**Background**

Grounds contractors and orchard owners work on banks where a tractor is unsafe and hand labour is slow. They need a radio-controlled tracked carrier with an open-topped mesh cage for tools and cuttings. It also mows rough grass and levels loose soil with a front blade. The operator walks clear of the machine.

**Goals**

- Carry 100 kg in the cage on slopes up to 15 degrees, and hold there when stopped.
- Take a load 850 x 600 mm, 300 mm deep. Nothing over 60 mm may fall through the mesh.
- Travel at 3 km/h or more, with 2000 W rated drive power on the 24 V used by the customers' chargers.
- Push 2500 N at the blade's lower edge in short pushes, over a width of at least 1000 mm. Lift the blade 200 mm clear of the ground.
- Mow at least 500 mm wide. The cutting height is set by radio, from 25 mm or lower to 130 mm or higher.
- Mow for 1.5 hours without refuelling or recharging.
- Work by radio at 100 m.

**Constraints**

- For trailer transport: at most 1500 mm long, 1400 mm wide and 1100 mm high, and 300 kg empty.
- Loss of the radio signal, or a stop button on the machine, must stop travel and cutter. The cutter must stand still within 5 seconds.
- Stones must not fly out ahead of or behind the cutter.
- It works outdoors in rain, mud and wet grass, and is washed with a hose.
- Volume is 300 machines a year. The works cost is to stay under 7,000 euros a machine, and the special tooling under 8,000 euros in all.

---

**What the slope and the blade ask**

I plan for 250 kg empty, so 350 kg laden, or 3430 N. A 15-degree slope takes 3430 x sin 15° = 890 N. Rolling in grass adds about a tenth of the weight, so the tracks must pull about 1.2 kN. The blade asks for 2.5 kN, but only briefly. That push needs a grip of 2500 / 3430 = 0.73, so it depends on the soil and on a loaded cage.

**Cage over the engine**

A cage behind the mower would sit lower. At the brief's minimum sizes, a 534 mm deck, a 640 mm cage and 280 mm of blade reach already make 1454 mm. That leaves 46 mm of the permitted length for batteries and electrics. I therefore put the cage above the engine, with its floor at 651 mm.

The price is a high load. With the machine's centre of gravity put at 300 mm and the load's at 820 mm, the two together lie at 450 mm. On 15 degrees that shifts the weight 450 x tan 15° = 120 mm, and the tracks bear to 382 mm behind the middle.

**Where the energy comes from**

Mowing and travel at about 3 kW for 1.5 hours take 4.5 kWh. Two 12 V, 26 Ah lead batteries hold 0.62 kWh in 16 kg, so a battery-only machine would carry about 116 kg of them and pass 300 kg. Lithium would meet the mass but take too much of the cost aim.

I choose a 224 cc petrol engine that drives the cutter directly and a 2 kW starter-generator by belt. The lead batteries cover peaks. The engine gives 12 N m x 293 rad/s = 3.5 kW, which is not enough for full cutting and full charging together.

**Track drives**

Each sprocket has nine teeth at 52.5 mm pitch, or 472.5 mm a turn. At 120 rpm this gives 3.4 km/h. The pitch radius is 75 mm, so the laden slope needs 1200 x 0.075 / 2 = 45 N m a side. A 1000 W motor at 3000 rpm on a 25:1 right-angle gearbox gives 70 N m rated and 140 N m peak. The full push, with rolling, needs 107 N m, so it draws on the peak. The 4 N m motor brake holds 100 N m at the sprocket, against 33 N m from the slope.

A sprocket straight on the gearbox would overhang its flange by 104 mm. A cast-iron housing carries a 6205 bearing outboard and cuts the overhang to 45.5 mm. At the peak the track pulls 140 / 0.075 = 1.9 kN, which bends the 25 mm C45 shaft with about 55 MPa at that bearing; the torque gives about 50 MPa in shear at the keyways. The toothed ring is 12 mm C45, laser cut, and unbolts from its hub when worn. Its teeth need hardening, which isn't in the model yet.

**Tracks that hang outside the walls**

The track centres lie 102 mm outside the middle of the wall plates. Half the laden weight gives 1717 N x 0.102 m = 175 N m a side, which would bend a 4 mm wall. A 50 x 40 x 2 sill under each wall takes it in torsion to the bulkhead and to a 40 x 40 x 3 cross tube. With half going to each end, the sill sees 12 MPa.

Idlers and road wheels are one 90 mm iron casting, used eight times, so one pattern makes 2400 a year. An M12 screw moves the front axle over 35 mm to fit and tension the track.

**Blade and pivots**

The blade is as wide as the tracks, 1250 mm. At 1210 mm the outer 20 mm of each track would run on soil that the blade has not levelled.

The lowered edge lies 170 mm below the pivots, so the push gives 425 N m. The actuators' shortest lever is 141 mm. One central actuator would need 3.0 kN, above the 2.5 kN of the 24 V type I want to use throughout. Two share it at 1.5 kN each. Their lead screws lock themselves and hold the blade without current.

Push and pull together put 5.4 kN on the pivots. If a corner strikes, one pivot may take about all of it, 14 mm from the middle of its support. The 4 mm wall alone would reach about 460 MPa. A 6 mm S355 strip behind it runs back to the front tube. Counting only 48 mm of height, the 10 mm pair has a section modulus of 800 mm³ and sees 5400 x 14 / 800 = 95 MPa.

**A deck that stays level and floats**

The deck hangs on four 181 mm links on two cross shafts, joined by a tie rod. A 42-degree swing moves the cutter from 150 to 20 mm. A third actuator of the same type lifts it over a 100 mm stroke. For an estimated 43 kg it needs 422 N x 130 / 100 = 550 N of its 2500 N.

A crank fixed to the shaft would force every bump into the actuator. Mine turns freely and lifts by a pin in a curved slot, so a hump can raise the deck from any setting below the highest.

The cutter sits on an electromagnetic clutch-brake, so the machine can carry and charge with the cutter at rest. With about 0.038 kg m² and an 8 N m spring brake, it stops in 0.038 x 293 / 8 = 1.4 s. Rubber flaps hang before and behind it, but leave 45 mm open beside each track.

**Plate, tube and two castings**

Pressed covers would look smoother, but their dies would break the tooling limit. The frame, covers, deck and blade are laser cut and folded from a few gauges between 1.5 and 12 mm, and sawn tube completes frame and blade. Open folds and flat end plates follow from that. Walls, track beams, blade and lift levers are S355, the sills, cross members, trays and deck S235, and the covers 1.5 mm DC01. Only wheel and bearing housing need patterns.

The cage is stainless 304, because loads would scrape paint off. Two 30 x 20 x 2 bearers carry its 1.2 mm floor. With the whole load in the middle, each takes 500 N at half its 970 mm span, which gives 500 x 970 / 4 / 1050 = 115 MPa, below the yield of about 210 MPa.

**Leads and stopping**

Batteries sit in the nose, and drivers and contactor in a sealed tail box. The 35 mm² leads between them run in a tube along the left wall. Leads and fuel hose to the deck hang in slack loops for its 130 mm travel. The receiver sits outside the steel box.

Stop button and radio loss both drop one supply rail. This cuts the drivers, lets the spring brakes close, shuts off the fuel and earths the ignition.

**Building and reaching it**

The frame is welded first. Lift shafts and flaps follow, then the deck with engine, generator and cutter from below. It goes in before the track drives, so that a driver reaches the rear link pins through the drive holes. Next come drives, deck actuator, tank, wheels, tracks, electrics, covers, blade and cage.

One latch frees the lid over tank and oil filler. The hood comes off only after the cage, which four M8 screws hold.

**Check against the brief**

- Size: met. 1283 mm long with the blade raised and about 1290 at its longest, 1250 wide, 990 high (limits 1500, 1400, 1100).
- Empty mass: estimated 250 kg, to be weighed.
- 100 kg on 15 degrees, driving and holding: torque suffices, with 45 of 70 N m and 33 of 100 N m; to be tested on a loaded slope.
- Load space: met, 970 x 660 x 339 mm for 850 x 600 x 300; the largest mesh gap is under 49 mm of 60.
- Speed and supply: met, 3.4 km/h against 3, 2000 W at 24 V.
- Push of 2500 N: missed with an empty cage, where 250 kg would need a grip of 2500 / 2450 = 1.02 and even firm soil gives about 0.9; missed on loose soil also with 100 kg in the cage, which needs 0.73 where tracks find about 0.6. Before release the buyer must say whether the full push may be tied to a loaded cage on firm soil. Drives (107 of 140 N m), actuators (1.5 of 2.5 kN) and pivots (under 95 of 355 MPa) suffice for an even push. A push on one corner may load one actuator with nearly 3.0 kN, so its share must be worked out, or a stronger type fitted; that push, grip and blade to be tested.
- Blade: met, 1250 mm wide and 232 mm clear when raised, against 1000 and 200.
- Mowing: met, 550 mm wide (asked: 500), 20 to 150 mm high (asked: 25 to 130), set by radio.
- 1.5 hours: 3.5 litres should last about 1.8 hours at full power; to be tested.
- Radio at 100 m: receiver rated for 200 m; to be tested.
- Stopping on radio loss or button: provided, with 1.4 of 5 s worked out for the cutter, plus the receiver's fail-safe delay; to be tested.
- Stones: missed as drawn; the flaps must be widened below the sills to close the gaps beside the tracks, then tested.
- Rain, mud and hose washing: to be tested.
- Cost and tooling: not costed; parts, work and patterns must be priced against both limits. Folded plate, one wheel pattern and one actuator type serve them.

Several weak spots remain. In heavy grass the operator must slow down, and long climbs while mowing draw on the batteries. The blade has no trip spring: a laden strike at full speed brings 350 x 0.94² / 2 = 155 J, so the load on arms, pivots and actuators must be calculated before release, or a spring added. Its arms are held in single shear. The cutter covers less than half the machine's width, so passes must overlap. The deck has no skids and no height readout.

design.py (build123d, millimetres) builds the pieces and their assembly, and ends with product, the parts list, where each made piece names the folder of its shop programs. Its other words: bodies: what moves as one, the first standing still; joins: how the copies of a body hold; joints: a tree, each at 0 in the pose drawn; stops: copies that meet at the end of a range; loops: pins that close a linkage; couples: gears, screws, belts and cables; cables: drawn only; order: each copy with the way it comes from, and how far; show: about six seconds of the product at work; digs: goes into the ground; carries: the load of its use; yearly: how many are made in a year; spec: the ratings, loads, sizes and flows of such a product; drives: what moves each axis; tools: tool points with their payload. Part 1 of 4:

FILE: design.py
"""Radio-controlled tracked carrier: a petrol-electric mower chassis with a mesh cage and a front blade."""
import math

from build123d import *

# X points forward and Y to the left; the origin lies on the ground under the middle of the cage.


def polar(radius, angle, centre=(0, 0)):
    return centre[0] + radius * math.cos(math.radians(angle)), centre[1] + radius * math.sin(math.radians(angle))


def bearing_of(a, b):
    """The direction from a to b, in degrees."""
    return math.degrees(math.atan2(b[1] - a[1], b[0] - a[0]))


def row(count, pitch, middle=0):
    return [middle + (k - (count - 1) / 2) * pitch for k in range(count)]


SIDES = (-1, 1)  # right, left
SKIN, LIGHT, PLATE, STRIP, LUG, HEAVY = 1.5, 3, 4, 6, 8, 12  # gauges
CLEAR = {3: 3.4, 4: 4.5, 5: 5.5, 6: 6.6, 8: 9, 10: 11, 12: 13.5}  # clearance holes, ISO 273
PITCH = {3: 0.5, 4: 0.7, 5: 0.8, 6: 1, 8: 1.25, 10: 1.5, 12: 1.75}
LEAD_IN, TIGHT = 0.6, (0.01, 0.02)  # chamfer; interference of a turning bearing ring on a shaft (k5) and in a wheel (N7)
BUSH_PLAY = 0.1  # off a journal, for bushes in a welded frame

# Chassis
WALL_Y = 460
INNER_Y = WALL_Y - PLATE
WALL_REAR, WALL_FRONT, WALL_LOW, WALL_TOP = -372, 384, 132, 377
SILL, CROSS_TUBE, CROSS_TUBE_X = (50, 40, 2), (40, 40, 3), 276  # with the bulkhead, a closed frame under the walls
SILL_Z, TOE_Z = WALL_LOW - SILL[1] / 2, 80  # the bulkhead's foot is a toe bar
FLAP_W, FLAP_T, FLAP_LOW, FLAP_SLIT, FLAP_STRIP, FLAP_SCREWS = 900, 5, 20, (3, 55), 25, row(8, 124)
TAIL_X, TAIL_LOW, TAIL_TOP, TAIL_LEDGE, TAIL_BAR, TAIL_BARS_Y = -470, 215, 355, (10, 5), (20, 8), (-228, 228)
TAPE, TAPE_GAP = (8, 5), 3.5  # foam, squeezed by 30%
TAIL_FLOOR, TAIL_LID_Z = TAIL_LOW + PLATE, TAIL_TOP + TAPE_GAP
TAIL_OPENING = WALL_REAR - TAIL_LEDGE[0] - TAIL_X - PLATE
TAIL_MID = TAIL_X + PLATE + TAIL_OPENING / 2
GRILLE_TIP, GRILLE_REAR, GRILLE_PITCH, GRILLE_HOLE, GRILLE_ROWS = (278, 256), -20, 21, 10, 13
TOP_RAIL = (30, 6)
WALL_RIB, WALL_RIB_PITCH = 25, 140  # on each side of a track drive
FRONT_TUBE, FRONT_TUBE_AT, FRONT_TUBE_L = (40, 50, 3), (355, 175), 2 * (INNER_Y - STRIP)  # between the nose strips
CONDUIT, CONDUIT_START, CONDUIT_END = (30, 1.5), -260, 116
CONDUIT_AT = (INNER_Y - TOP_RAIL[0] - CONDUIT[0] / 2, WALL_TOP - TOP_RAIL[1] / 2)
TRUNK_HOLE, TRUNK_BORE = 30, 24
TRUNK_AT, CHARGE_AT = (CONDUIT_AT[0], 331), (-175, 310)  # for the battery's leads and the generator's
GROMMET_HOLE, GROMMET_BORE = 20, 15
GROMMETS_Y, GROMMETS_Z = (-270, -235, 270), 325
LEAD_HOLE, LEAD_BORE, LEAD_AT = 12, 8, (345, 262)  # for the blade actuators' leads
NOSE_STRIP_X, NOSE_STRIP_TOP, NOSE_SCREWS = (355, 405), 352, ((393, 222), (393, 300))
PIVOT_LOBE, LOBE_BLEND, WELD_LAND = 48, 8, 5  # a wall's lobe round the blade's pivot, the radius at its roots, room for a bead
SHELF_X, SHELF_Z, SHELF_W = (290, 382), 372, 50
SHELF_GUSSET_X, SHELF_GUSSET_H = 352, 50

# Running gear
TRACK_Y, TRACK_W, TRACK_LINKS, BELT_T, TREAD_H = 560, 130, 40, 10, 10
HORN_Y, HORN_H, WINDOW = (13, 21), 12, (26, 17)
WHEEL_D, AXLES_X = 90, (-382, -160, 148, 423)  # rear idler, two road wheels, front idler
AXLE_Z = BELT_T + TREAD_H + WHEEL_D / 2
AXLES = [(x, AXLE_Z) for x in AXLES_X]
REAR_AXLE, FRONT_AXLE = AXLES_X[0], AXLES_X[-1]
WHEEL_W, WHEEL_HUB, WHEEL_BORE, WHEEL_GROOVE = 84, 58, 36, 52
WHEEL_FILLET, WHEEL_DRAFT = 4, 4
AXLE_L, AXLE_COLLAR, AXLE_TAP = 98, 25, 22
AXLE_CLIP = (19, 1.2, 1.3)  # DIN 471 for a shaft of 20: groove, thickness, groove's width
WHEEL_BEARING, DRIVE_BEARING = (20, 28.6, 47, 14), (25, 33.6, 52, 15)  # 6204, 6205: bore, inner ring, outside, width
WHEEL_SEAT = WHEEL_W / 2 - WHEEL_BEARING[3]
BEAM_X, BEAM_LOW, BEAM_TOP, BEAM_SLOT = (-350, 320), 46, WALL_LOW + PLATE, (120, 30)
CHEEK_Y = TRACK_Y - AXLE_L / 2 - PLATE  # the inner cheek's face, on which the sill lies
SILL_L = BEAM_X[1] - WALL_REAR - LIGHT
BEAM_GUSSET_X, BEAM_GUSSET = -15, (110, 80)
TAKE_UP = (25, 10)  # travel of the front axle, back and forward
FORK_L, FORK_H, FORK_PRONG, FORK_PAD, PAD_SOCKET = 59, 34, 16, (72, 25), 12.5
TENSION_X, TENSION_SCREW_L, SPANNER_NOTCH = 306, 90, (70, 44)

# Track drive
DRIVE_AT, TEETH, ROOT_D, TOOTH_H, RING_T = (-165, 300), 9, 140, 11, HEAVY
DRIVE_PCD, DRIVE_FLANGE, DRIVE_PILOT = 92, 116, 60
HOUSING_D, HOUSING_L, HOUSING_FLANGE_T, HOUSING_PILOT_L, HOUSING_BORE, HOUSING_SEAT = 68, 70, 10, 7, 44, 47
CIRCLIP = (55, 2, 2.15)  # DIN 472 for a bore of 52: groove, thickness, groove's width
SHAFT_D, SHAFT_COLLAR, SHAFT_Y, SHAFT_TAP = 25, (32, 56.5), (392, 578), 24
KEY = (8, 7, 40)  # DIN 6885 A
KEY_DEPTH, KEYWAY_TO = 4, SHAFT_D / 2 + 3.3
KEYS_Y = (420, 555)
BEARING_Y = WALL_Y + HOUSING_SEAT
HUB_D, HUB_Y, HUB_FLANGE, HUB_PCD = 44, (533, 580), (88, 10), 66
END_WASHER = (32, LUG)
GEARBOX_Y, GEARBOX, MOTOR, BRAKE = 345, (110, 100), (100, 170), (88, 45)

# Hood and nose
HOOD_X, HOOD_Y, HOOD_SHOULDER, HOOD_STEP_Y, HOOD_TOP, HOOD_SLOPE = (-366, 132), 438, 474, 292, 595, 55
HOOD_CROWN_Y = HOOD_STEP_Y - (HOOD_TOP - HOOD_SHOULDER) / math.tan(math.radians(HOOD_SLOPE))
HOOD_SLOTS_X, SLOT_W, SLOT_RAKE = row(22, 19.5, -125), 8, 22
HOOD_BLEND = 24  # between shoulder and slope
HOOD_SCREWS = [(x, 450) for x in (-354, 15)]
COVER_HOLE, CLINCH_HOLE = 8.5, 4.2  # lets a cover be set 1.2 each way on its M6 screws; for an M3 clinch nut
NOSE_CROWN, NOSE_CREASE_Y, NOSE_X, NOSE_SLOPE, NOSE_LOW = 423, 290, 522, 31, (197, 228)
NOSE_FALL = math.tan(math.radians(NOSE_SLOPE))
NOSE_DROP = (NOSE_X - SKIN - WALL_FRONT) * NOSE_FALL
COVER_RIBS_X, RIB_TAB, RIB_TAB_Y, RIB_SOCKET = (376, 410), (6, 5), 438, 10
LID_X, LID_TONGUES_Y, LID_TONGUE, LATCH_TONGUE = (134, 383.5), row(4, 160), (12, 50), (24, 26)
BAIL_WIRE, BAIL_PRELOAD = 1.5, 0.3
CATCH_AT, LATCH_REACH, LATCH_SCREWS, CATCH_SCREWS = 20, 19.5, [(-16, s * 14.5) for s in SIDES], [(8, s * 5.5) for s in SIDES]

# Rack and cage
CAGE_L, CAGE_W, CAGE_Z, CAGE_TOP = 700, 1010, 630, 990
SQUARE, RACK_WALL, CAGE_WALL, FLOOR_T = 20, 2, 1.2, 1.2
POST_X, POST_Y = (CAGE_L - SQUARE) / 2, (CAGE_W - SQUARE) / 2
CRUSH_SLEEVE, SLEEVE_HOLE = (12, 1.5), 12.2  # welded in and dressed flush
REAR_POST_LOW, POST_BOLTS_Z, POST_BLOCK_H = 285, (305, 350), 75
FOOT, FOOT_Y, FOOT_BOLTS_X, FOOT_BOLT_Y = (84, 46), 487, row(2, 54, POST_X), 475  # the bolts stand clear of the rail above
CAGE_BOLTS_X, CAGE_TAB, BEARERS_X, BEARER = (-272, 272), (40, 38), (-115, 115), (30, SQUARE, 2)
BOLT_SLOT = (13, CLEAR[8])  # takes up the welding's scatter
FLOOR_Z = CAGE_Z + SQUARE + FLOOR_T
RAIL_H, RAIL_T = 30, 15
MESH_PITCH, MESH_WIRE, MESH_ROWS = 50, 3, 6
OPENING_H = CAGE_TOP - FLOOR_Z - 2 * RAIL_H

# Blade, drawn raised
PIVOT, ARM_ANGLE, ARM_W, ARM_Y = (393, 165), 20, 40, 462
BLADE_W, BLADE_TOP, BLADE_LEAN, BLADE_FACE, BLADE_LIP, LIP_ANGLE = 2 * TRACK_Y + TRACK_W, (641, 393), 35, 165, 42, 23
BLADE_TUBE, BLADE_TUBE_AT, BLADE_GUSSET, BLADE_GUSSET_AT = (40, 3), 130, (120, 36), 144
PIVOT_BUSH, SLEEVE_L, SLEEVE_BORE = (16, 18, 12, 24), 16, 10.2  # bore, outside, length, flange
PIVOT_HOLE, PIVOT_BOLT_L = SLEEVE_BORE + 0.2, 45  # the bolt's plain shank reaches into the wall
ACTUATOR_SHUT, STROKE, EYE_W, PIN_D = 265, 100, 20, 10
ACTUATOR_TUBE, ACTUATOR_ROD, ACTUATOR_MOTOR, ACTUATOR_GEAR = 32, 19, (38, 82), (26, 53)
MOTOR_CAN = (26, ACTUATOR_MOTOR[1] - 8)
BOSS_D, BOSS_TAP, BOSS_SPIGOT = 22, 20, 14
BLADE_BASE, BLADE_RAKE = (370, 327), 10
BLADE_PIN = polar(ACTUATOR_SHUT, BLADE_RAKE, BLADE_BASE)
BLADE_EYE_Y = ARM_Y + HEAVY + EYE_W / 2

# Deck and its lift, drawn raised
LIFT_X, LIFT_Z, LIFT_D, LIFT_BUSH = (-318, 305), 228, 25, (20, 23, 11.5, 30)
LIFT_SHOULDER_Y, LIFT_END_Y = INNER_Y - HEAVY - 2.5, INNER_Y - 2
PIVOT_BOLTS_Z = (188, 325)
CUT_LOW, CUTTER_Z = 20, 150  # the range of the cutting height
SWING, LINK_Y, TIE_CRANK_L, TIE_CRANK_Y, LIFT_CRANK_Y = 21, 200, 70, 430, -417
LINK_L, LIFT_CRANK_L = (travel / 2 / math.sin(math.radians(SWING)) for travel in (CUTTER_Z - CUT_LOW, STROKE))
LINK_ANGLES = (SWING, 180 - SWING)
TIE_LEAN = math.degrees(math.asin(2 * TIE_CRANK_L / (LIFT_X[1] - LIFT_X[0])))  # puts the cranks square to the rod at mid travel
TIE_ANGLES = (TIE_LEAN - 90 + SWING, TIE_LEAN + 90 - SWING)
HANGER_PINS = [polar(LINK_L, a, (x, LIFT_Z)) for x, a in zip(LIFT_X, LINK_ANGLES)]
TIE_PINS = [polar(TIE_CRANK_L, a, (x, LIFT_Z)) for x, a in zip(LIFT_X, TIE_ANGLES)]
LIFT_FLATS = (11, 10.2)  # from the axis: the links' flat, and the tie cranks'
FLOAT_Y, CRANK_HUB, FLOAT_SLOT = LIFT_CRANK_Y + HEAVY + 2, (32, 29), PIN_D + 0.4
FLOAT_SHOULDER_Y = FLOAT_Y - HEAVY / 2
LINK_STEPS = [(s * (LINK_Y - HEAVY / 2), LIFT_FLATS[0]) for s in SIDES]  # where a flat begins, and a lever stops
REAR_STEPS = [*LINK_STEPS, (TIE_CRANK_Y - HEAVY / 2, LIFT_FLATS[1])]
FRONT_STEPS = [*REAR_STEPS, (FLOAT_Y + HEAVY / 2, LIFT_FLATS[1])]
BESIDE_LEVER = (HEAVY + LUG) / 2 + 1
HANGER_Y, HANGER_SLOT, HANGER_HOLE, TIE_Y = LINK_Y + BESIDE_LEVER + 0.5, 28, PIN_D + 0.5, TIE_CRANK_Y - BESIDE_LEVER
HANGER_BUSH = (PIN_D + 0.1, 12, 9, 18)
DECK_PIN = polar(LIFT_CRANK_L, 90 - SWING, (LIFT_X[1], LIFT_Z))
DECK_BASE = (DECK_PIN[0] - ACTUATOR_SHUT - STROKE, DECK_PIN[1])
DECK_EYE_Y = LIFT_CRANK_Y + HEAVY / 2 + EYE_W / 2
ENGINE_X, DECK_D, DECK_Z, SKIRT_H = -62, 584, 208, 65
DISCHARGE, DISCHARGE_H = (235, 290), 50  # degrees from forward: toward the right rear corner of the frame
SKIRT_R = DECK_D / 2 - 2 - LIGHT
BRIDGE_X, BRIDGE_W, BRIDGE_FLANGE, BRIDGE_H = (-125, 290), 250, 40, 50
BRIDGE_BOLTS = [(x, s * 148) for x in (-105, 55, 215) for s in SIDES]
ENGINE_Z = DECK_Z + BRIDGE_H
ENGINE_BOLTS = [polar(203 / 2, a) for a in (60, 180, 300)]
SILENCER, SILENCER_AT, SILENCER_TOP = (120, 72, 92), (-165, 118), 140
TAIL_PIPE, TAIL_PIPE_AT, PIPE_RISE, PIPE_RUN, PIPE_BEND = (22, 1.5), (-190, SILENCER_AT[1]), 147, 148, 50
PIPE_BOLTS, PIPE_WINDOW = [(0, s * 24) for s in SIDES], 44
PIPE_Z = ENGINE_Z + SILENCER_TOP
PUMP, PUMP_AT = (40, 22, 40), (0, 95, 112)
TANK, TANK_AT, TANK_BOLTS, TANK_CAP = (124, 150, 210), (197, 315), [(e * 36, s * 50) for e in SIDES for s in SIDES], (-10, 35)
TANK_TRAY_X, TANK_TRAY_Y, TANK_LIP, TANK_Z = (125, 290), 250, 40, WALL_LOW + LIGHT
BELT_CENTRES, BELT_Z, PULLEY_D, PULLEY_L, BELT_SLIDE = 223, 236, (160, 80), 32, 14
GENERATOR_X, GENERATOR_BOLTS, GENERATOR_EAR, NECK_SLOT = ENGINE_X + BELT_CENTRES, [(0, s * 80) for s in SIDES], 14, 8.5
CRANK_SHOULDER, CRANK_END, CRANK_KEY_Z = 250, 172, 218
CUTTER, CUTTER_EDGE, CUTTER_SPIGOT, CUTTER_PCD, BOLT_RECESS = (550, 60, 4), (110, 25), 38, 66, (33, 17)
WING, WING_X, WING_ANGLE, WING_BEND = 38, (180, 270), 30, 8
CLUTCH_D, CLUTCH_LUG, CLUTCH_Z = 120, (14, 20), CUTTER_Z + CUTTER[2]

# Electrics
BATTERY, BATTERY_X, BATTERY_Y = (166, 175, 125), 425, 87.5
TRAY_Z, TRAY_W, TRAY_LIP = FRONT_TUBE_AT[1] + FRONT_TUBE[1] / 2 + LIGHT, 560, 26
STRAP_X, STRAP_W, STRAP_SCREW_Y, TIES_Y = 420, 40, 198, (-25, 155)
PAD, PAD_GAP = (30, 100, 6), 4  # foam, squeezed by a third
STRAP_Z = TRAY_Z + BATTERY[2] + PAD_GAP
FUSE_AT, CHARGE_FUSE_Y, FUSE_HOLES = (430, 250), -65, [(s * 45, 0) for s in SIDES]
BREAKER, BREAKER_AT, BREAKER_HOLES = (55, 125, 58), (-418, 272), [(0, s * 40) for s in SIDES]
BREAKER_INLET = (BREAKER_AT[0], BREAKER_AT[1] + 14)
DRIVER, DRIVER_Y, DRIVER_HOLES = (76, 166, 45), 345, [(s * 24, e * 90) for s in SIDES for e in SIDES]
DRIVER_POSTS = {"motor": (12, -77.7), "sensors": (22, -70.4), "pulses": (-18, -72), "earth": (-30, -72), "plus": (-22, 68), "minus": (22, 68), "battery": (9, 73)}
POST_H, POLE_H, HEAVY_LEAD = 14, 12, 11
CONTACTOR_BODY, CONTACTOR_Y, CONTACTOR_HOLES = (50, 56, 58), -170, [(0, s * 34) for s in SIDES]
BOARD, BOARD_Y, STANDOFF_H = (80, 200, 1.6), 110, 10
BOARD_HOLES = [(s * 35, y) for s in SIDES for y in (-95, 0, 95)]
PLUGS = {"supply": (32, -77), "deck ram": (32, -51), "blade rams": (32, -22), "engine": (32, 22), "drivers": (32, 58),
         "panel": (-30, -71), "contactor": (-32, 16), "receiver": (-30, 76)}
PANEL_Z, STOP_Y, KEY_Y, METER_Y = 305, -110, -60, -10
PANEL_HOLE, PANEL_NOTCH = 22.3, (3.2, 24.1)  # IEC 60947-5-1
RECEIVER_AT, RECEIVER_HOLES = (186, 258), [(s * 40, 0) for s in SIDES]

UP, DOWN = (Align.CENTER, Align.CENTER, Align.MIN), (Align.CENTER, Align.CENTER, Align.MAX)
CUT = Mode.SUBTRACT


# ---------------------------------------------------------------- sketches and features that many pieces share

def wrap(circles):
    """The closed line that lies tight round the circles (x, y, radius), given anticlockwise."""
    pairs = list(zip(circles, circles[1:] + circles[:1]))
    leaves = [bearing_of(a, b) - math.degrees(math.acos((a[2] - b[2]) / math.dist(a[:2], b[:2]))) for a, b in pairs]
    edges = []
    for k, (a, b) in enumerate(pairs):
        start, turn = leaves[k - 1], (leaves[k] - leaves[k - 1]) % 360
        edges.append(Edge.make_three_point_arc(*(polar(a[2], start + f * turn, a) for f in (0, 0.5, 1))))
        edges.append(Edge.make_line(polar(a[2], leaves[k], a), polar(b[2], leaves[k], b)))
    return Wire(edges)


def folded(plane, line, gauge, radii=None):
    """The section of a folded sheet: one face follows the line, and the metal lies on its left. The inside radius is the gauge, or what radii gives for a corner."""
    points = [Vector(p) for p in line]
    lefts = [(b - a).normalized().rotate(Axis.Z, 90) for a, b in zip(points, points[1:])]
    others = [p + (m + n) * (gauge / (1 + m.dot(n))) for p, m, n in zip(points, lefts[:1] + lefts, lefts + lefts[-1:])]
    with BuildSketch(plane) as section:
        Polygon(*points, *others[::-1], align=None)
        for k in range(1, len(points) - 1):
            outside, inside = (points, others) if lefts[k - 1].cross(lefts[k]).Z > 0 else (others, points)
            radius = (radii or {}).get(line[k], gauge)
            fillet(section.vertices().sort_by_distance(outside[k])[0], radius + gauge)
            fillet(section.vertices().sort_by_distance(inside[k])[0], radius)
    return section.sketch


def half_section(points):
    """A turned piece's profile, (radius, z), ready to revolve about Z."""
    with BuildSketch(Plane.XZ) as profile:
        Polygon(*points, align=None)
    return profile.sketch


def holes(points, d, mode=CUT):
    with Locations(*points):
        Circle(d / 2, mode=mode)


def slots(points, length, width, angle=0, mode=CUT):
    with Locations(*points):
        SlotOverall(length, width, rotation=angle, mode=mode)


def both_sides(points):
    """An outline from its left half, given from the outside inward."""
    return [(-y, z) for y, z in points] + points[::-1]


def facet(a, b, side):
    """The plane of a facet that runs along X and from a to b, (y, z), on that side; its Y points from a to b."""
    return Plane(origin=(0, side * a[0], a[1]), x_dir=(1, 0, 0), z_dir=(0, a[1] - b[1], side * (b[0] - a[0])))


def box_tube(wide, high, wall, length, start=0, end=0):
    """Sawn tube along X, about its middle; start and end lean its cuts, a positive angle making the top the shorter side."""
    with BuildPart() as tube:
        with BuildSketch(Plane.YZ):
            RectangleRounded(wide, high, 1.5 * wall)
            RectangleRounded(wide - 2 * wall, high - 2 * wall, 0.5 * wall, mode=CUT)
        extrude(amount=length / 2 + high, both=True)
        for way, angle in ((-1, start), (1, end)):
            split(bisect_by=Plane(origin=(way * length / 2, 0, 0), z_dir=(way, 0, math.tan(math.radians(angle)))), keep=Keep.BOTTOM)
    return tube.part


def ring(bore, outside, high):
    with BuildPart() as piece:
        Cylinder(outside / 2, high, align=UP)
        Cylinder(bore / 2, high, align=UP, mode=CUT)
    return piece.part


def hub_keyway(low, high):
    """The broached keyway of a hub about Z, toward +X."""
    with Locations((0, 0, low)):
        Box(KEYWAY_TO, KEY[0], high - low, align=(Align.MIN, Align.CENTER, Align.MIN), mode=CUT)


def shaft_keyway(z):
    """The closed keyway of a shaft about Z, toward +X."""
    with BuildSketch(Plane.YZ.offset(SHAFT_D / 2)) as outline:
        slots([(0, z)], KEY[2], KEY[0], 90, Mode.ADD)
    extrude(outline.sketch, amount=-KEY_DEPTH, mode=CUT)


# ---------------------------------------------------------------- chassis

DRIVE_BOLTS = [polar(DRIVE_PCD / 2, 45 + 90 * k) for k in range(4)]
HUB_BOLTS = [polar(HUB_PCD / 2, 45 + 90 * k) for k in range(4)]


def moved_by(points, by):
    return [(x + by[0], y + by[1]) for x, y in points]


def grille():
    """The staggered diamond holes of a side wall: a field with a pointed front, cut off below by the slope of the track."""
    steps = range(-(GRILLE_ROWS // 2), GRILLE_ROWS // 2 + 1)
    points = [(GRILLE_TIP[0] - (abs(j) / 2 + i) * GRILLE_PITCH, GRILLE_TIP[1] + j * GRILLE_PITCH / 2) for j in steps for i in range(15)]
    return [(x, z) for x, z in points if x - GRILLE_REAR > max(0, GRILLE_TIP[1] - z)]


def side_wall(right):
    with BuildPart() as wall:
        with BuildSketch(Plane.XZ) as outline:
            Polygon((TAIL_X, TAIL_LOW), (WALL_REAR, TAIL_LOW), (WALL_REAR, WALL_LOW), (WALL_FRONT, WALL_LOW), (WALL_FRONT, WALL_TOP),
                    (WALL_REAR, WALL_TOP), (WALL_REAR, TAIL_TOP), (TAIL_X, TAIL_TOP), align=None)
            holes([PIVOT], PIVOT_LOBE, Mode.ADD)
            fillet(outline.vertices().sort_by_distance((WALL_FRONT, PIVOT[1]))[:2], LOBE_BLEND)
            holes([DRIVE_AT], DRIVE_PILOT + 0.4)
            holes(moved_by(DRIVE_BOLTS, DRIVE_AT) + [(x, z) for x in LIFT_X for z in PIVOT_BOLTS_Z], CLEAR[8])
            holes([PIVOT], PIVOT_HOLE)
            holes([LEAD_AT], LEAD_HOLE)
            holes([BLADE_BASE, DECK_BASE] if right else [BLADE_BASE], BOSS_SPIGOT + 0.2)
            if right:
                holes(moved_by(BREAKER_HOLES, BREAKER_AT), 4)
                holes([BREAKER_INLET], TRUNK_HOLE)
        extrude(amount=PLATE / 2, both=True)
        with BuildSketch(Plane.XZ.offset(PLATE)):
            with Locations(*grille()):
                Rectangle(GRILLE_HOLE, GRILLE_HOLE, rotation=45)
        extrude(amount=-2 * PLATE, mode=CUT)
    return wall.part


def make_right_wall():
    return side_wall(right=True)


def make_left_wall():
    return side_wall(right=False)


RIB_SOCKET_AT = (COVER_RIBS_X[0] - math.sqrt(RIB_SOCKET ** 2 - RIB_TAB[0] ** 2) / 2, RIB_TAB_Y - INNER_Y)


def make_top_rail():
    """Flat bar along a wall's top edge, on which hood and lid lie; the lid's tab bears on the front of the large hole"""
    with BuildPart() as rail:
        with Locations((WALL_REAR + LIGHT, 0, 0)):
            Box(WALL_FRONT - WALL_REAR - LIGHT, *TOP_RAIL, align=(Align.MIN, Align.MAX, Align.CENTER))
        with Locations(*[(x, y - INNER_Y) for x, y in HOOD_SCREWS]):
            Cylinder(3, TOP_RAIL[1], mode=CUT)
        with Locations(RIB_SOCKET_AT):
            Cylinder(RIB_SOCKET / 2, TOP_RAIL[1], mode=CUT)
    return rail.part


def make_wall_rib():
    """Carries a track drive's moment to the beam and the top rail, under which it hangs"""
    with BuildPart() as rib:
        high = WALL_TOP - TOP_RAIL[1] - WALL_LOW
        with BuildSketch(Plane.YZ):
            Polygon((0, -6), (-6, 0), (-WALL_RIB, 0), (-WALL_RIB, 30 - high), (-LUG, -high), (0, -high), align=None)
        extrude(amount=LUG / 2, both=True)
    return rib.part


def make_bulkhead():
    """Rear cross wall; its ears close the sills and reach the inner cheeks, and its foot is folded back as a toe bar"""
    with BuildPart() as bulkhead:
        front = WALL_REAR + LIGHT
        extrude(folded(Plane.XZ, [(WALL_REAR - 22, TOE_Z), (front, TOE_Z), (front, WALL_TOP)], LIGHT), amount=CHEEK_Y, both=True)
        with BuildSketch(Plane.YZ.offset(WALL_REAR)):
            with Locations(*[(s * (INNER_Y + SILL[0]), WALL_LOW) for s in SIDES]):
                Rectangle(2 * SILL[0], WALL_TOP, align=(Align.CENTER, Align.MIN))
            holes([(y, GROMMETS_Z) for y in GROMMETS_Y], GROMMET_HOLE, Mode.ADD)
            holes([TRUNK_AT, CHARGE_AT], TRUNK_HOLE, Mode.ADD)
            holes([(y, SILL_Z) for y in FLAP_SCREWS], 5, Mode.ADD)
        extrude(amount=LIGHT, mode=CUT)
    return bulkhead.part


def make_chassis_sill():
    """Closes the corner between wall, beam and inner cheek, and takes the track's moment in torsion"""
    return box_tube(*SILL, SILL_L)


CROSS_TUBE_L = 2 * (CHEEK_Y - SILL[0])


def make_cross_tube():
    """Its rear wall is tapped for the front flap"""
    with BuildPart() as tube:
        add(box_tube(*CROSS_TUBE, CROSS_TUBE_L))
        with BuildSketch(Plane.XZ):
            holes([(x, 0) for x in FLAP_SCREWS], 5, Mode.ADD)
        extrude(amount=-CROSS_TUBE[0], mode=CUT)
    return tube.part


def make_flap():
    """Hangs before and behind the cutter, and stops what it throws; the slits let grass pass. Its screws lie on the X axis"""
    hem = FLAP_LOW - SILL_Z
    with BuildPart() as flap:
        with BuildSketch():
            with Locations((0, hem)):
                Rectangle(FLAP_W, FLAP_STRIP / 2 - hem, align=(Align.CENTER, Align.MIN))
            slots([((a + b) / 2, hem) for a, b in zip(FLAP_SCREWS, FLAP_SCREWS[1:])], 2 * FLAP_SLIT[1], FLAP_SLIT[0], 90)
            holes([(x, 0) for x in FLAP_SCREWS], CLEAR[5])
        extrude(amount=FLAP_T)
    return flap.part


def make_flap_strip():
    with BuildPart() as strip:
        with BuildSketch():
            RectangleRounded(FLAP_W, FLAP_STRIP, 3)
            holes([(x, 0) for x in FLAP_SCREWS], CLEAR[5])
        extrude(amount=LIGHT)
    return strip.part


def make_tank_tray():
    """In the corner of cross tube and left wall, clear of the deck's swing; its lip keeps stones off the tank"""
    rear, front = TANK_TRAY_X
    with BuildPart() as tray:
        extrude(folded(Plane.XZ.offset(-INNER_Y), [(rear, WALL_LOW + TANK_LIP), (rear, WALL_LOW), (front, WALL_LOW)], LIGHT), amount=INNER_Y - TANK_TRAY_Y)
        with BuildSketch(Plane.XY.offset(WALL_LOW)):
            holes(moved_by(TANK_BOLTS, TANK_AT), CLEAR[6], Mode.ADD)
        extrude(amount=LIGHT, mode=CUT)
    return tray.part


def make_tail_tray():
    """Floor and rear panel of the box for the electrics"""
    with BuildPart() as tray:
        extrude(folded(Plane.XZ, [(TAIL_X, TAIL_TOP), (TAIL_X, TAIL_LOW), (WALL_REAR, TAIL_LOW)], PLATE), amount=INNER_Y, both=True)
        with BuildSketch(Plane.YZ.offset(TAIL_X)):
            holes([(y, PANEL_Z) for y in (STOP_Y, KEY_Y, METER_Y)], PANEL_HOLE, Mode.ADD)
            with Locations(*[(y, PANEL_Z - PANEL_HOLE / 2) for y in (STOP_Y, KEY_Y, METER_Y)]):
                Rectangle(*PANEL_NOTCH, align=(Align.CENTER, Align.MIN))
            holes([RECEIVER_AT], 10, Mode.ADD)
            holes(moved_by(RECEIVER_HOLES, RECEIVER_AT), 4, Mode.ADD)
        extrude(amount=PLATE, mode=CUT)
        with BuildSketch(Plane.XY.offset(TAIL_LOW)):
            for s in SIDES:
                holes(moved_by(DRIVER_HOLES, (TAIL_MID, s * DRIVER_Y)), 4, Mode.ADD)
            holes(moved_by(CONTACTOR_HOLES, (TAIL_MID, CONTACTOR_Y)), 4, Mode.ADD)
            holes([(TAIL_MID, CHARGE_FUSE_Y + along) for along, _ in FUSE_HOLES], 5, Mode.ADD)
            holes(moved_by(BOARD_HOLES, (TAIL_MID, BOARD_Y)), 3, Mode.ADD)
        extrude(amount=PLATE, mode=CUT)
    return tray.part


def make_tail_ledge():
    """Flat bar on the bulkhead, which closes the rim of the tail"""
    with BuildPart() as ledge:
        Box(2 * INNER_Y, *TAIL_LEDGE)
    return ledge.part


def make_tail_bar():
    """Spans the tail's opening; the lid is screwed down on it, which sets the seal's squeeze"""
    with BuildPart() as bar:
        Box(TAIL_OPENING, *TAIL_BAR)
        Cylinder(2, TAIL_BAR[1], mode=CUT)
    return bar.part


def make_tail_lid():
    """Its skirts lap the box, and an upstand stiffens its front edge"""
    with BuildPart() as lid:
        rear, front, edge, skirt = TAIL_X - 4, WALL_REAR - 1, WALL_Y + 4, TAIL_TOP - 14
        extrude(folded(Plane.YZ.offset(rear), both_sides([(edge, skirt), (edge, TAIL_LID_Z)]), SKIN), amount=front - 2 * SKIN - rear)
        extrude(folded(Plane.XZ, [(rear - SKIN, skirt), (rear - SKIN, TAIL_LID_Z), (front, TAIL_LID_Z), (front, TAIL_LID_Z + 16)], SKIN), amount=WALL_Y - 1, both=True)
        with Locations(*[(TAIL_MID, y, TAIL_LID_Z) for y in TAIL_BARS_Y]):
            Cylinder(CLEAR[5] / 2, SKIN, align=UP, mode=CUT)
    return lid.part


def make_tail_seal():
    """Under the lid, all round the opening, and drawn before it is squeezed."""
    with BuildPart() as seal:
        with BuildSketch():
            Rectangle(TAIL_OPENING + 2 * TAPE[0], INNER_Y + WALL_Y + TAPE[0])
            Rectangle(TAIL_OPENING, INNER_Y + WALL_Y - TAPE[0], mode=CUT)
        extrude(amount=-TAPE[1])
    return seal.part


def make_front_tube():
    return box_tube(*FRONT_TUBE, FRONT_TUBE_L)


def make_conduit():
    return ring(CONDUIT[0] - 2 * CONDUIT[1], CONDUIT[0], CONDUIT_END - CONDUIT_START)


def make_conduit_bush():
    with BuildPart() as bush:
        bore, seat, rim = TRUNK_BORE / 2 - 0.5, CONDUIT[0] / 2 - CONDUIT[1] + 0.2, CONDUIT[0] / 2 - 0.3
        revolve(half_section([(bore, -10), (seat - 0.8, -10), (seat, -8), (seat, 0), (rim, 0), (rim, 2), (bore + 1, 2), (bore, 1)]), Axis.Z)
    return bush.part


def make_battery_tray():
    with BuildPart() as tray:
        rear, front = row(2, BATTERY[0] + 1.5, BATTERY_X)
        extrude(folded(Plane.XZ, [(front, TRAY_Z + TRAY_LIP), (front, TRAY_Z), (rear, TRAY_Z), (rear, TRAY_Z + TRAY_LIP)], LIGHT), amount=TRAY_W / 2, both=True)
        with BuildSketch(Plane.XY.offset(TRAY_Z)):
            holes([(STRAP_X, s * STRAP_SCREW_Y) for s in SIDES], CLEAR[6], Mode.ADD)
            holes(moved_by(FUSE_HOLES, FUSE_AT), CLEAR[5], Mode.ADD)
        extrude(amount=-LIGHT, mode=CUT)
    return tray.part


def make_battery_strap():
    with BuildPart() as strap:
        leg = BATTERY_Y + BATTERY[1] / 2 + 0.75
        extrude(folded(Plane.YZ, both_sides([(STRAP_SCREW_Y + 12, 0), (leg, 0), (leg, STRAP_Z - TRAY_Z)]), PLATE), amount=STRAP_W / 2, both=True)
        with Locations(*[(0, s * STRAP_SCREW_Y) for s in SIDES]):
            Cylinder(CLEAR[6] / 2, PLATE, align=UP, mode=CUT)
    return strap.part


def make_battery_pad():
    """Under the strap, and drawn before it is squeezed."""
    with BuildPart() as pad:
        Box(*PAD, align=DOWN)
    return pad.part


def make_cable_tie():
    """Round the battery strap, whose underside is Z = 0, and the leads that lie on it."""
    with BuildPart() as tie:
        with BuildSketch(Plane.XZ):
            for out, mode in ((1.2, Mode.ADD), (0, CUT)):
                add(Face(wrap([*[(s * STRAP_W / 2, PLATE / 2, PLATE / 2 + out) for s in SIDES], (0, PLATE + HEAVY_LEAD / 2, HEAVY_LEAD / 2 + out)])), mode=mode)
        extrude(amount=2.4, both=True)
        with Locations((STRAP_W / 2 + PLATE / 2 + 0.4, 0, PLATE / 2)):
            Box(5, 7.5, 6, align=(Align.MIN, Align.CENTER, Align.CENTER))
    return tie.part


def make_nose_strip():
    """Doubler behind the joint of wall and nose. It backs the blade's boss and the pivot's lobe, and its foot takes the pivot's moment to the front tube,
    which ends on it. It is fillet welded to the wall along its rear edge and all round its foot; the nose's seat stays free of weld"""
    (rear, front), top = NOSE_STRIP_X, NOSE_STRIP_TOP
    heel, (low, high) = FRONT_TUBE_AT[0] - FRONT_TUBE[0] / 2 - WELD_LAND, row(2, FRONT_TUBE[1] + 2 * WELD_LAND, FRONT_TUBE_AT[1])
    with BuildPart() as strip:
        with BuildSketch(Plane.XZ) as outline:
            Polygon((heel, low), (PIVOT[0], low), (front, PIVOT[1]), (front, top), (rear, top), (rear, high + rear - heel), (heel, high), align=None)
            holes([PIVOT], 2 * (PIVOT[1] - low), Mode.ADD)
            fillet(outline.vertices().filter_by(lambda v: v.X < rear or v.Y > PIVOT[1] + 1), LOBE_BLEND)
            holes([PIVOT], PIVOT_HOLE)
            holes(NOSE_SCREWS, 6)
            holes([BLADE_BASE], BOSS_SPIGOT + 0.2)
        extrude(amount=STRIP / 2, both=True)
    return strip.part


def make_post_shelf():
    with BuildPart() as shelf:
        with BuildSketch():
            with Locations((sum(SHELF_X) / 2, 0)):
                RectangleRounded(SHELF_X[1] - SHELF_X[0], SHELF_W, 2)
            holes([(x, FOOT_BOLT_Y - WALL_Y - SHELF_W / 2) for x in FOOT_BOLTS_X], 8)
        extrude(amount=LUG / 2, both=True)
    return shelf.part


def gusset(wide, high):
    """A triangle in YZ with its square corner at the origin, relieved for the weld that it crosses."""
    with BuildPart() as piece:
        with BuildSketch(Plane.YZ):
            Polygon((6, 0), (wide, 0), (wide, 6), (6, high), (0, high), (0, 6), align=None)
        extrude(amount=PLATE / 2, both=True)
    return piece.part


def make_shelf_gusset():
    return gusset(SHELF_W - 5, SHELF_GUSSET_H)


def make_beam_gusset():
    return gusset(*BEAM_GUSSET)


def make_post_block():
    """Stands between wall and rear post"""
    with BuildPart() as block:
        Box(SQUARE, POST_Y - SQUARE / 2 - WALL_Y, POST_BLOCK_H)
        with BuildSketch(Plane.XZ):
            holes([(0, z - sum(POST_BOLTS_Z) / 2) for z in POST_BOLTS_Z], 8, Mode.ADD)
        extrude(amount=SQUARE, both=True, mode=CUT)
    return block.part


def actuator_boss(length, spigot):
    """Its spigot is welded into the wall, and it is tapped for the shoulder screw of an actuator's rear eye."""
    with BuildPart() as boss:
        Cylinder(BOSS_D / 2, length, align=UP)
        Cylinder(BOSS_SPIGOT / 2, spigot, align=DOWN)
        ends = boss.edges().filter_by(GeomType.CIRCLE).group_by(Axis.Z)
        chamfer(ends[0] + ends[-1], LEAD_IN)
        with Locations((0, 0, length)):
            Cylinder(4, BOSS_TAP, align=DOWN, mode=CUT)
    return boss.part


def make_blade_boss():
    return actuator_boss(BLADE_EYE_Y - EYE_W / 2 - WALL_Y, PLATE + STRIP)


def make_deck_boss():
    return actuator_boss(INNER_Y + DECK_EYE_Y - EYE_W / 2, PLATE)


# ---------------------------------------------------------------- track beams and wheels

def cheek_outline(top):
    """The side of a track beam up to that height, with its axle holes and the slot of the front axle."""
    rear, front, knee = REAR_AXLE - 16, FRONT_AXLE + TAKE_UP[1] + 18, BEAM_TOP - 4 * PLATE
    with BuildSketch(Plane.XZ) as cheek:
        Polygon((rear, BEAM_LOW), (front, BEAM_LOW), (front, AXLE_Z + 14), (BEAM_X[1] + 35, knee), (BEAM_X[1], knee), (BEAM_X[1], top),
                (BEAM_X[0], top), (BEAM_X[0], knee), (BEAM_X[0] - 22, knee), (rear, AXLE_Z + 18), align=None)
        fillet(cheek.vertices().filter_by(lambda v: v.Y < AXLE_Z + 20), 12)
        holes(AXLES[:3], CLEAR[10])
        slots([(FRONT_AXLE + (TAKE_UP[1] - TAKE_UP[0]) / 2, AXLE_Z)], sum(TAKE_UP) + CLEAR[10], CLEAR[10])
    return cheek.sketch


def make_left_beam():
    """Outer cheek and top in one; the top runs in to the wall. Y is measured from the track's middle."""
    with BuildPart() as beam:
        under, cheek = BEAM_TOP - PLATE, AXLE_L / 2
        extrude(folded(Plane.YZ.offset(BEAM_X[0]), [(WALL_Y - TRACK_Y, under), (cheek, under), (cheek, under - 3 * PLATE)], PLATE), amount=BEAM_X[1] - BEAM_X[0])
        extrude(Pos(0, cheek + PLATE / 2) * cheek_outline(under - PLATE), amount=PLATE / 2, both=True)
        with BuildSketch(Plane.XY.offset(BEAM_TOP)):
            with Locations(*[(x, 0) for x in AXLES_X[1:3]]):
                RectangleRounded(*BEAM_SLOT, 10)
        extrude(amount=-PLATE, mode=CUT)
    return beam.part


def make_right_beam():
    with BuildPart() as beam:
        add(make_left_beam())
        mirror(about=Plane.XZ, mode=Mode.REPLACE)
    return beam.part


def make_inner_cheek():
    """A spanner reaches the tension screw and its nut through the notch, under the sill"""
    wide, high = SPANNER_NOTCH
    with BuildPart() as cheek:
        extrude(cheek_outline(BEAM_TOP - PLATE), amount=PLATE / 2, both=True)
        with BuildSketch(Plane.XZ):
            with Locations((TENSION_X - (HEAVY + wide) / 2, BEAM_LOW)):
                RectangleRounded(wide, 2 * high, 12)
        extrude(amount=PLATE, both=True, mode=CUT)
    return cheek.part


def make_tension_plate():
    with BuildPart() as plate:
        with BuildSketch(Plane.YZ):
            Rectangle(AXLE_L, 36)
            holes([(0, 0)], 12)
        extrude(amount=HEAVY / 2, both=True)
    return plate.part


def make_tension_fork():
    """Its notches bear on the front axle, at the origin"""
    with BuildPart() as fork:
        half = AXLE_L / 2 - 0.5
        extrude(folded(Plane.XY, [(FORK_PRONG, half), (-FORK_L, half), (-FORK_L, -half), (FORK_PRONG, -half)], PLATE), amount=FORK_H / 2, both=True)
        with BuildSketch(Plane.XZ):
            slots([(20.2, 0)], 60.4, WHEEL_BEARING[0] + 0.4, 0, Mode.ADD)
        extrude(amount=half, both=True, mode=CUT)
    return fork.part


def make_fork_pad():
    """Square bar on the fork's back. The screw's tip lies in its socket, which is as deep as the axle slides back, so a slack screw still carries the fork"""
    long, side = FORK_PAD
    with BuildPart() as pad:
        Box(side, long, side)
        Cylinder(PAD_SOCKET / 2, side, rotation=(0, 90, 0), mode=CUT)
    return pad.part


def make_wheel():
    """Idler and road wheel alike: about Z, with a bearing seat in each face, and two treads that run on the solid belt outside its horns."""
    seat, face, tread, groove = (WHEEL_BEARING[2] - TIGHT[1]) / 2, WHEEL_W / 2, WHEEL_D / 2, WHEEL_GROOVE / 2
    half = [(WHEEL_BORE / 2, WHEEL_SEAT), (seat, WHEEL_SEAT), (seat, face - LEAD_IN), (seat + LEAD_IN, face),
            (tread - 2, face), (tread, face - 2), (tread, groove), (WHEEL_HUB / 2, groove - WHEEL_DRAFT)]
    with BuildPart() as wheel:
        revolve(half_section(half + [(r, -z) for r, z in half[::-1]]), Axis.Z)
        fillet(wheel.edges().filter_by(GeomType.CIRCLE).filter_by(lambda e: abs(e.radius - WHEEL_HUB / 2) < 0.1), WHEEL_FILLET)
    return wheel.part


def make_axle():
    """Each bearing slides on, and lies between the collar and a circlip."""
    with BuildPart() as axle:
        Cylinder((WHEEL_BEARING[0] - 0.03) / 2, AXLE_L)
        chamfer(axle.edges().filter_by(GeomType.CIRCLE), LEAD_IN)
        Cylinder(AXLE_COLLAR / 2, 2 * WHEEL_SEAT - 0.2)
        with Locations((0, 0, WHEEL_W / 2), (0, 0, -WHEEL_W / 2 - AXLE_CLIP[2])):
            add(ring(AXLE_CLIP[0], AXLE_COLLAR, AXLE_CLIP[2]), mode=CUT)
        with Locations(*[(0, 0, s * (AXLE_L - AXLE_TAP) / 2) for s in SIDES]):
            Cylinder(5, AXLE_TAP, mode=CUT)
    return axle.part


def make_axle_circlip():
    seat, lug, back, gap = AXLE_CLIP[0] / 2, 4, 2.6, 3.6
    with BuildPart() as clip:
        with BuildSketch() as outline:
            holes([(0, 0.2 * back)], 2 * seat + 1.6 * back, Mode.ADD)
            with Locations((0, -0.6 * seat)):
                Rectangle(gap + 2 * lug, seat + lug, align=(Align.CENTER, Align.MAX))
            Circle(seat + lug, mode=Mode.INTERSECT)
            Circle(seat, mode=CUT)
            Rectangle(gap, seat + 2 * lug, align=(Align.CENTER, Align.MAX), mode=CUT)
            fillet(outline.vertices(), 0.4)
            holes([polar(seat + lug / 2, s * 19 - 90) for s in SIDES], 2)
        extrude(amount=AXLE_CLIP[1])
    return clip.part


def make_bearing_inner(size):
    return ring(size[0], size[1], size[3])


def make_bearing_outer(size):
    return ring(size[1] + 0.6, size[2], size[3])


def track_line(out):
    """The line that lies so far outside the track's inner face."""
    return wrap([(REAR_AXLE, AXLE_Z, WHEEL_D / 2 + out), (FRONT_AXLE, AXLE_Z, WHEEL_D / 2 + out), (*DRIVE_AT, ROOT_D / 2 + out)])


def track_links(phase):
    """A place on the cord line for each link, with X along the track and Y inward."""
    cord = track_line(BELT_T / 2)
    spots = [(k + phase) / TRACK_LINKS % 1 for k in range(TRACK_LINKS)]
    return [Location(cord.position_at(u), bearing_of((0, 0), tuple(cord.tangent_at(u)))) for u in spots]


def make_track():
    """Rubber on steel cords, with a steel insert and two guide horns between each pair of windows."""
    half, reach = BELT_T / 2, BELT_T / 2 + TREAD_H + 1
    with BuildPart() as track:
        with BuildSketch(Plane.XZ):
            add(Face(track_line(BELT_T)))
            add(Face(track_line(0)), mode=CUT)
        extrude(amount=TRACK_W / 2, both=True)
        with BuildSketch(Plane.XZ):
            with Locations(*track_links(0)):
                Rectangle(WINDOW[0], 2 * BELT_T)
        extrude(amount=WINDOW[1] / 2, both=True, mode=CUT)
        for side in SIDES:
            for (start, end), phase in (((11, 38), 0.4), ((38, TRACK_W / 2), 0.6)):
                with BuildSketch(Plane.XZ.offset(side * start)):
                    with Locations(*track_links(phase + side * 0.2)):
                        Polygon((-17, -1), (-10, -reach), (10, -reach), (17, -1), align=None)
                    add(Face(track_line(BELT_T + TREAD_H)), mode=Mode.INTERSECT)
                extrude(amount=side * (end - start))
            with BuildSketch(Plane.XZ.offset(side * HORN_Y[0])):
                with Locations(*track_links(0.5)):
                    Polygon((-12, 1), (12, 1), (5, half + HORN_H), (-5, half + HORN_H), align=None)
            extrude(amount=side * (HORN_Y[1] - HORN_Y[0]))
    return track.part


# ---------------------------------------------------------------- track drive: each piece about Z, which points outward

def make_sprocket_ring():
    with BuildPart() as sprocket:
        with BuildSketch() as outline:
            Circle(ROOT_D / 2)
            with PolarLocations(ROOT_D / 2, TEETH):
                Polygon((-4, -13), (TOOTH_H, -5), (TOOTH_H, 5), (-4, 13), align=None)
            fillet(outline.vertices().filter_by(lambda v: math.hypot(v.X, v.Y) > ROOT_D / 2 + 5), 4)
            holes([(0, 0)], HUB_D + 0.4)
            holes(HUB_BOLTS, CLEAR[8])
        extrude(amount=RING_T / 2, both=True)
    return sprocket.part


def keyed_hub(outside, low, high):
    """A hub for the 25 mm shaft, whose bore runs from low to high; outside is the rest of its profile, upward."""
    bore = SHAFT_D / 2
    revolve(half_section([(bore, high - LEAD_IN), (bore, low + LEAD_IN), (bore + LEAD_IN, low), *outside, (bore + LEAD_IN, high)]), Axis.Z)
    hub_keyway(low, high)


def make_sprocket_hub():
    """Z is 0 on the face that the ring lies on."""
    low, high = (y - TRACK_Y + RING_T / 2 for y in HUB_Y)
    body, flange, thick = HUB_D / 2, HUB_FLANGE[0] / 2, HUB_FLANGE[1]
    with BuildPart() as hub:
        keyed_hub([(body, low), (body, -thick), (flange, -thick), (flange, 0), (body, 0), (body, high - 1), (body - 1, high)], low, high)
        with Locations(*HUB_BOLTS):
            Cylinder(4, thick, align=DOWN, mode=CUT)
    return hub.part


def make_hub_spacer():
    return ring(SHAFT_D + 0.2, SHAFT_COLLAR[0], HUB_Y[0] - BEARING_Y - DRIVE_BEARING[3])


def make_drive_shaft():
    """Z is 0 at the collar that the bearing lies against."""
    low, high = (y - BEARING_Y for y in SHAFT_Y)
    with BuildPart() as shaft:
        with Locations((0, 0, low)):
            Cylinder((SHAFT_D - 0.02) / 2, high - low, align=UP)
        chamfer(shaft.edges().filter_by(GeomType.CIRCLE), LEAD_IN)
        Cylinder((SHAFT_D + TIGHT[0]) / 2, DRIVE_BEARING[3], align=UP)
        Cylinder(SHAFT_COLLAR[0] / 2, SHAFT_COLLAR[1], align=DOWN)
        with Locations((0, 0, high)):
            Cylinder(5, SHAFT_TAP, align=DOWN, mode=CUT)
        for y in KEYS_Y:
            shaft_keyway(y - BEARING_Y)
    return shaft.part

def make_bearing_housing():
    """Z is 0 on the wall's outer face; the pilot passes through the wall into the gearbox."""
    seat, groove, pilot = DRIVE_BEARING[2] / 2, HOUSING_SEAT + DRIVE_BEARING[3], (DRIVE_PILOT - 0.04) / 2
    with BuildPart() as housing:
        revolve(half_section([
            (HOUSING_BORE / 2, -HOUSING_PILOT_L), (pilot - LEAD_IN, -HOUSING_PILOT_L), (pilot, LEAD_IN - HOUSING_PILOT_L), (pilot, 0), (DRIVE_FLANGE / 2, 0),
            (DRIVE_FLANGE / 2, HOUSING_FLANGE_T), (HOUSING_D / 2, HOUSING_FLANGE_T), (HOUSING_D / 2, HOUSING_L - 1), (HOUSING_D / 2 - 1, HOUSING_L),
            (seat + LEAD_IN, HOUSING_L), (seat, HOUSING_L - LEAD_IN), (seat, groove + CIRCLIP[2]), (CIRCLIP[0] / 2, groove + CIRCLIP[2]), (CIRCLIP[0] / 2, groove),
            (seat, groove), (seat, HOUSING_SEAT), (HOUSING_BORE / 2, HOUSING_SEAT)]), Axis.Z)
        with Locations(*DRIVE_BOLTS):
            Cylinder(CLEAR[8] / 2, HOUSING_FLANGE_T, align=UP, mode=CUT)
    return housing.part


def make_circlip():
    with BuildPart() as clip:
        with BuildSketch():
            Circle(CIRCLIP[0] / 2)
            holes([(0, -1)], CIRCLIP[0] - 7.5)
            holes([(s * 6.5, -23.3) for s in SIDES], 6.6, Mode.ADD)
            holes([(s * 6.5, -23.3) for s in SIDES], 2.5)
            Rectangle(7.6, CIRCLIP[0], align=(Align.CENTER, Align.MAX), mode=CUT)
        extrude(amount=CIRCLIP[1])
    return clip.part


def make_key():
    with BuildPart() as key:
        with BuildSketch():
            SlotOverall(KEY[2], KEY[0])
        extrude(amount=KEY[1])
        chamfer(key.faces().filter_by(Axis.Z).edges(), 0.3)
    return key.part


def make_end_washer():
    return ring(CLEAR[10], *END_WASHER)


def make_gearbox():
    """Right-angle gearbox with an output flange; Z is 0 on the flange's face, and the motor points along X."""
    middle = GEARBOX_Y - INNER_Y
    with BuildPart() as case:
        with BuildSketch(Plane.XY.offset(middle)):
            RectangleRounded(GEARBOX[0], GEARBOX[0], 16)
        extrude(amount=GEARBOX[1] / 2, both=True)
        Cylinder(36, -middle, align=DOWN)
        Cylinder(DRIVE_FLANGE / 2, 20, align=DOWN)
        with Locations(Location((GEARBOX[0] / 2, 0, middle), (0, 90, 0))):
            Cylinder(MOTOR[0] / 2 - 1, 20, align=DOWN)
        with Locations((0, 0, middle - GEARBOX[1] / 2)):
            Cylinder(42, 4, align=DOWN)  # bearing cover
        Cylinder(DRIVE_PILOT / 2, HOUSING_PILOT_L - PLATE + 1, align=DOWN, mode=CUT)
        Cylinder(20.1, 76.2, align=DOWN, mode=CUT)
        with Locations(*DRIVE_BOLTS):
            Cylinder(4, 20, align=DOWN, mode=CUT)
    return case.part


def make_gearbox_output():
    with BuildPart() as sleeve:
        with Locations((0, 0, -76)):
            add(ring(SHAFT_D, 40, 70))
        hub_keyway(-76, 0)
    return sleeve.part


def make_track_motor():
    """Brushless motor with Hall sensors; Z runs from the gearbox to the brake."""
    with BuildPart() as motor:
        with BuildSketch(Plane.XY.offset(14)):
            Circle(MOTOR[0] / 2 - 5)
            with PolarLocations(MOTOR[0] / 2 - 4, 20):
                Rectangle(7.5, 4)
        extrude(amount=MOTOR[1] - 28)
        with Locations((0, 0, 0), (0, 0, MOTOR[1] - 14)):
            Cylinder(MOTOR[0] / 2, 14, align=UP)
        with Locations((0, 0, 40)):
            Box(40, MOTOR[0] + 16, 44)  # terminal boxes
    return motor.part


def make_track_brake():
    with BuildPart() as brake:
        Cylinder(BRAKE[0] / 2, BRAKE[1], align=UP)
        fillet(brake.edges().group_by(Axis.Z)[-1], 5)
    return brake.part


# ---------------------------------------------------------------- hood and nose

HOOD_INSIDE = [(HOOD_Y - SKIN, WALL_TOP), (HOOD_Y - SKIN, HOOD_SHOULDER - SKIN), (HOOD_STEP_Y, HOOD_SHOULDER - SKIN), (HOOD_CROWN_Y, HOOD_TOP - SKIN)]
NOSE_INSIDE = [(INNER_Y, WALL_TOP), (NOSE_CREASE_Y, NOSE_CROWN)]
SLOPE_PLANE = Plane(origin=(WALL_FRONT, 0, NOSE_CROWN), x_dir=(1, 0, 0)).rotated((0, NOSE_SLOPE, 0))


def make_hood():
    side, shoulder, step, crown = HOOD_INSIDE
    with BuildPart() as hood:
        blends = {corner: HOOD_BLEND for corner in both_sides([step])}
        extrude(folded(Plane.YZ.offset(HOOD_X[0]), both_sides([(WALL_Y, WALL_TOP), *HOOD_INSIDE]), SKIN, blends), amount=HOOD_X[1] - HOOD_X[0])
        for s in SIDES:
            with BuildSketch(facet(step, crown, s)):
                slots([(x, 75) for x in HOOD_SLOTS_X], 100, SLOT_W, 90 + SLOT_RAKE, Mode.ADD)
            with BuildSketch(facet(shoulder, step, s)):
                slots([(x, 76) for x in HOOD_SLOTS_X], 84, SLOT_W, 90, Mode.ADD)
            with BuildSketch(Plane.XY.offset(WALL_TOP)):
                holes([(x, s * y) for x, y in HOOD_SCREWS], COVER_HOLE, Mode.ADD)
            extrude(amount=2 * SKIN, both=True, mode=CUT)
    return hood.part


def hood_end(foot, front):
    """An end plate of the hood; foot is the left half of its lower edge. The front one takes the lid's tongues, and the tail pipe rises and falls in the rear one."""
    travel = CUTTER_Z - CUT_LOW
    with BuildPart() as end:
        with BuildSketch(Plane.YZ) as outline:
            Polygon(*both_sides(foot + HOOD_INSIDE[1:]), align=None)
            fillet(outline.vertices().filter_by(lambda v: v.Y > HOOD_SHOULDER - 10 and abs(v.X) != HOOD_STEP_Y), 2 * SKIN)
            fillet(outline.vertices().filter_by(lambda v: v.Y > HOOD_SHOULDER - 10 and abs(v.X) == HOOD_STEP_Y), HOOD_BLEND + SKIN)
            slots([(y, 502) for y in row(23, 19) if front or abs(y - TAIL_PIPE_AT[1]) > PIPE_WINDOW / 2 + SLOT_W], 114, SLOT_W, 90)
            holes([(s * y, z) for s in SIDES for k, z in enumerate(row(5, 12, 442)) for y in row(3 - k % 2, 16, 388)], 7)
            if front:
                with Locations(*[(y, NOSE_CROWN + SKIN / 2) for y in LID_TONGUES_Y]):
                    Rectangle(LID_TONGUE[1] + 1.5, SKIN + 1.2, mode=CUT)
            else:
                slots([(TAIL_PIPE_AT[1], PIPE_Z + PIPE_RISE - travel / 2)], travel + PIPE_WINDOW, PIPE_WINDOW, 90)
        extrude(amount=SKIN / 2, both=True)
    return end.part


def make_hood_front():
    return hood_end([(NOSE_CREASE_Y, NOSE_CROWN - 12), (HOOD_Y - SKIN, WALL_TOP + 5)], front=True)


def make_hood_rear():
    return hood_end([(HOOD_Y - SKIN, WALL_TOP + 0.5)], front=False)


def make_lid():
    """Four tongues hold its rear edge in the hood, and the latch pulls on the tongue at its front."""
    edge, crease = NOSE_INSIDE
    with BuildPart() as lid:
        extrude(folded(Plane.YZ.offset(LID_X[0]), both_sides(NOSE_INSIDE), SKIN), amount=LID_X[1] - LID_X[0])
        with Locations((LID_X[1], 0, NOSE_CROWN)):
            Box(10, LATCH_TONGUE[1] + 4, 4 * SKIN, mode=CUT)  # bend reliefs
        tip = polar(LATCH_TONGUE[0], -NOSE_SLOPE, (WALL_FRONT, NOSE_CROWN))
        extrude(folded(Plane.XZ, [(LID_X[1] - 5, NOSE_CROWN), (WALL_FRONT, NOSE_CROWN), tip], SKIN), amount=LATCH_TONGUE[1] / 2, both=True)
        with BuildSketch(Plane.XY.offset(NOSE_CROWN)):
            with Locations(*[(LID_X[0], y) for y in LID_TONGUES_Y]):
                RectangleRounded(2 * LID_TONGUE[0], LID_TONGUE[1], 5)
        extrude(amount=SKIN)
        with BuildSketch(Plane.XY.offset(NOSE_CROWN)):
            holes([(x, y) for x in row(7, 22, 248) for y in row(9, 22)], 7, Mode.ADD)
            holes([(348, y) for y in row(11, 22)], 7, Mode.ADD)
            slots([(x, s * 180) for s in SIDES for x in row(7, 25, 262)], 62, 10, 90, Mode.ADD)
        for s in SIDES:
            with BuildSketch(facet(edge, crease, s)):
                holes([(x, y) for x in row(8, 21, 256) for y in row(7, 19, 88)], 9, Mode.ADD)
        with BuildSketch(SLOPE_PLANE):
            holes([(CATCH_AT - x, y) for x, y in CATCH_SCREWS], CLINCH_HOLE, Mode.ADD)
        extrude(amount=2 * SKIN, both=True, mode=CUT)
    return lid.part


def make_nose():
    """One sheet with four folds that run down the slope."""
    front = NOSE_X - SKIN
    with BuildPart(mode=Mode.PRIVATE) as room:
        with BuildSketch(Plane.YZ.offset(WALL_FRONT)) as section:
            Polygon(*both_sides([(INNER_Y, 0), *NOSE_INSIDE]), align=None)
        extrude(amount=math.hypot(front - WALL_FRONT, NOSE_DROP), dir=SLOPE_PLANE.x_dir)
        fillet(room.edges().filter_by(lambda e: e.center().Z > NOSE_LOW[1] and abs(e.center().X - (WALL_FRONT + front) / 2) < 1), SKIN)
        split(bisect_by=Plane(origin=(WALL_FRONT, 0, NOSE_LOW[0]), z_dir=(NOSE_LOW[0] - NOSE_LOW[1], 0, front - WALL_FRONT)))
    with BuildPart() as nose:
        thicken(room.faces().filter_by(lambda f: abs(f.normal_at().X) < 0.9 and f.normal_at().Z > -0.5), amount=SKIN)
        with BuildSketch(SLOPE_PLANE):
            Rectangle(2 * LATCH_TONGUE[0] + 2, LATCH_TONGUE[1] + 3)
            holes([(CATCH_AT + LATCH_REACH - x, y) for x, y in LATCH_SCREWS], CLINCH_HOLE, Mode.ADD)
        extrude(amount=2 * SKIN, both=True, mode=CUT)
        with BuildSketch(Plane.XZ):
            holes(NOSE_SCREWS, COVER_HOLE, Mode.ADD)
        extrude(amount=WALL_Y, both=True, mode=CUT)
    return nose.part


def make_nose_front():
    with BuildPart() as plate:
        with BuildSketch(Plane.YZ) as outline:
            Polygon(*both_sides([(INNER_Y, NOSE_LOW[1])] + [(y, z - NOSE_DROP) for y, z in NOSE_INSIDE]), align=None)
            fillet(outline.vertices().filter_by(lambda v: v.Y > NOSE_LOW[1] + 1), 2 * SKIN)
        extrude(amount=SKIN / 2, both=True)
    return plate.part


def make_cover_rib():
    """One stiffens the nose's rear edge, and one the lid's front edge; this stands on the top rails, and its tabs seat the latch's pull in their holes"""
    with BuildPart() as rib:
        with BuildSketch(Plane.YZ) as outline:
            Polygon(*both_sides(NOSE_INSIDE), align=None)
            fillet(outline.vertices().group_by(Axis.Y)[-1], 2 * SKIN)
            Rectangle(2 * INNER_Y - 20, 2 * CAGE_Z, mode=Mode.INTERSECT)
            with Locations(*[(s * RIB_TAB_Y, WALL_TOP) for s in SIDES]):
                Rectangle(*RIB_TAB, align=(Align.CENTER, Align.MAX))
            chamfer(outline.vertices().group_by(Axis.Y)[0], 1)
        extrude(amount=-SKIN)
    return rib.part
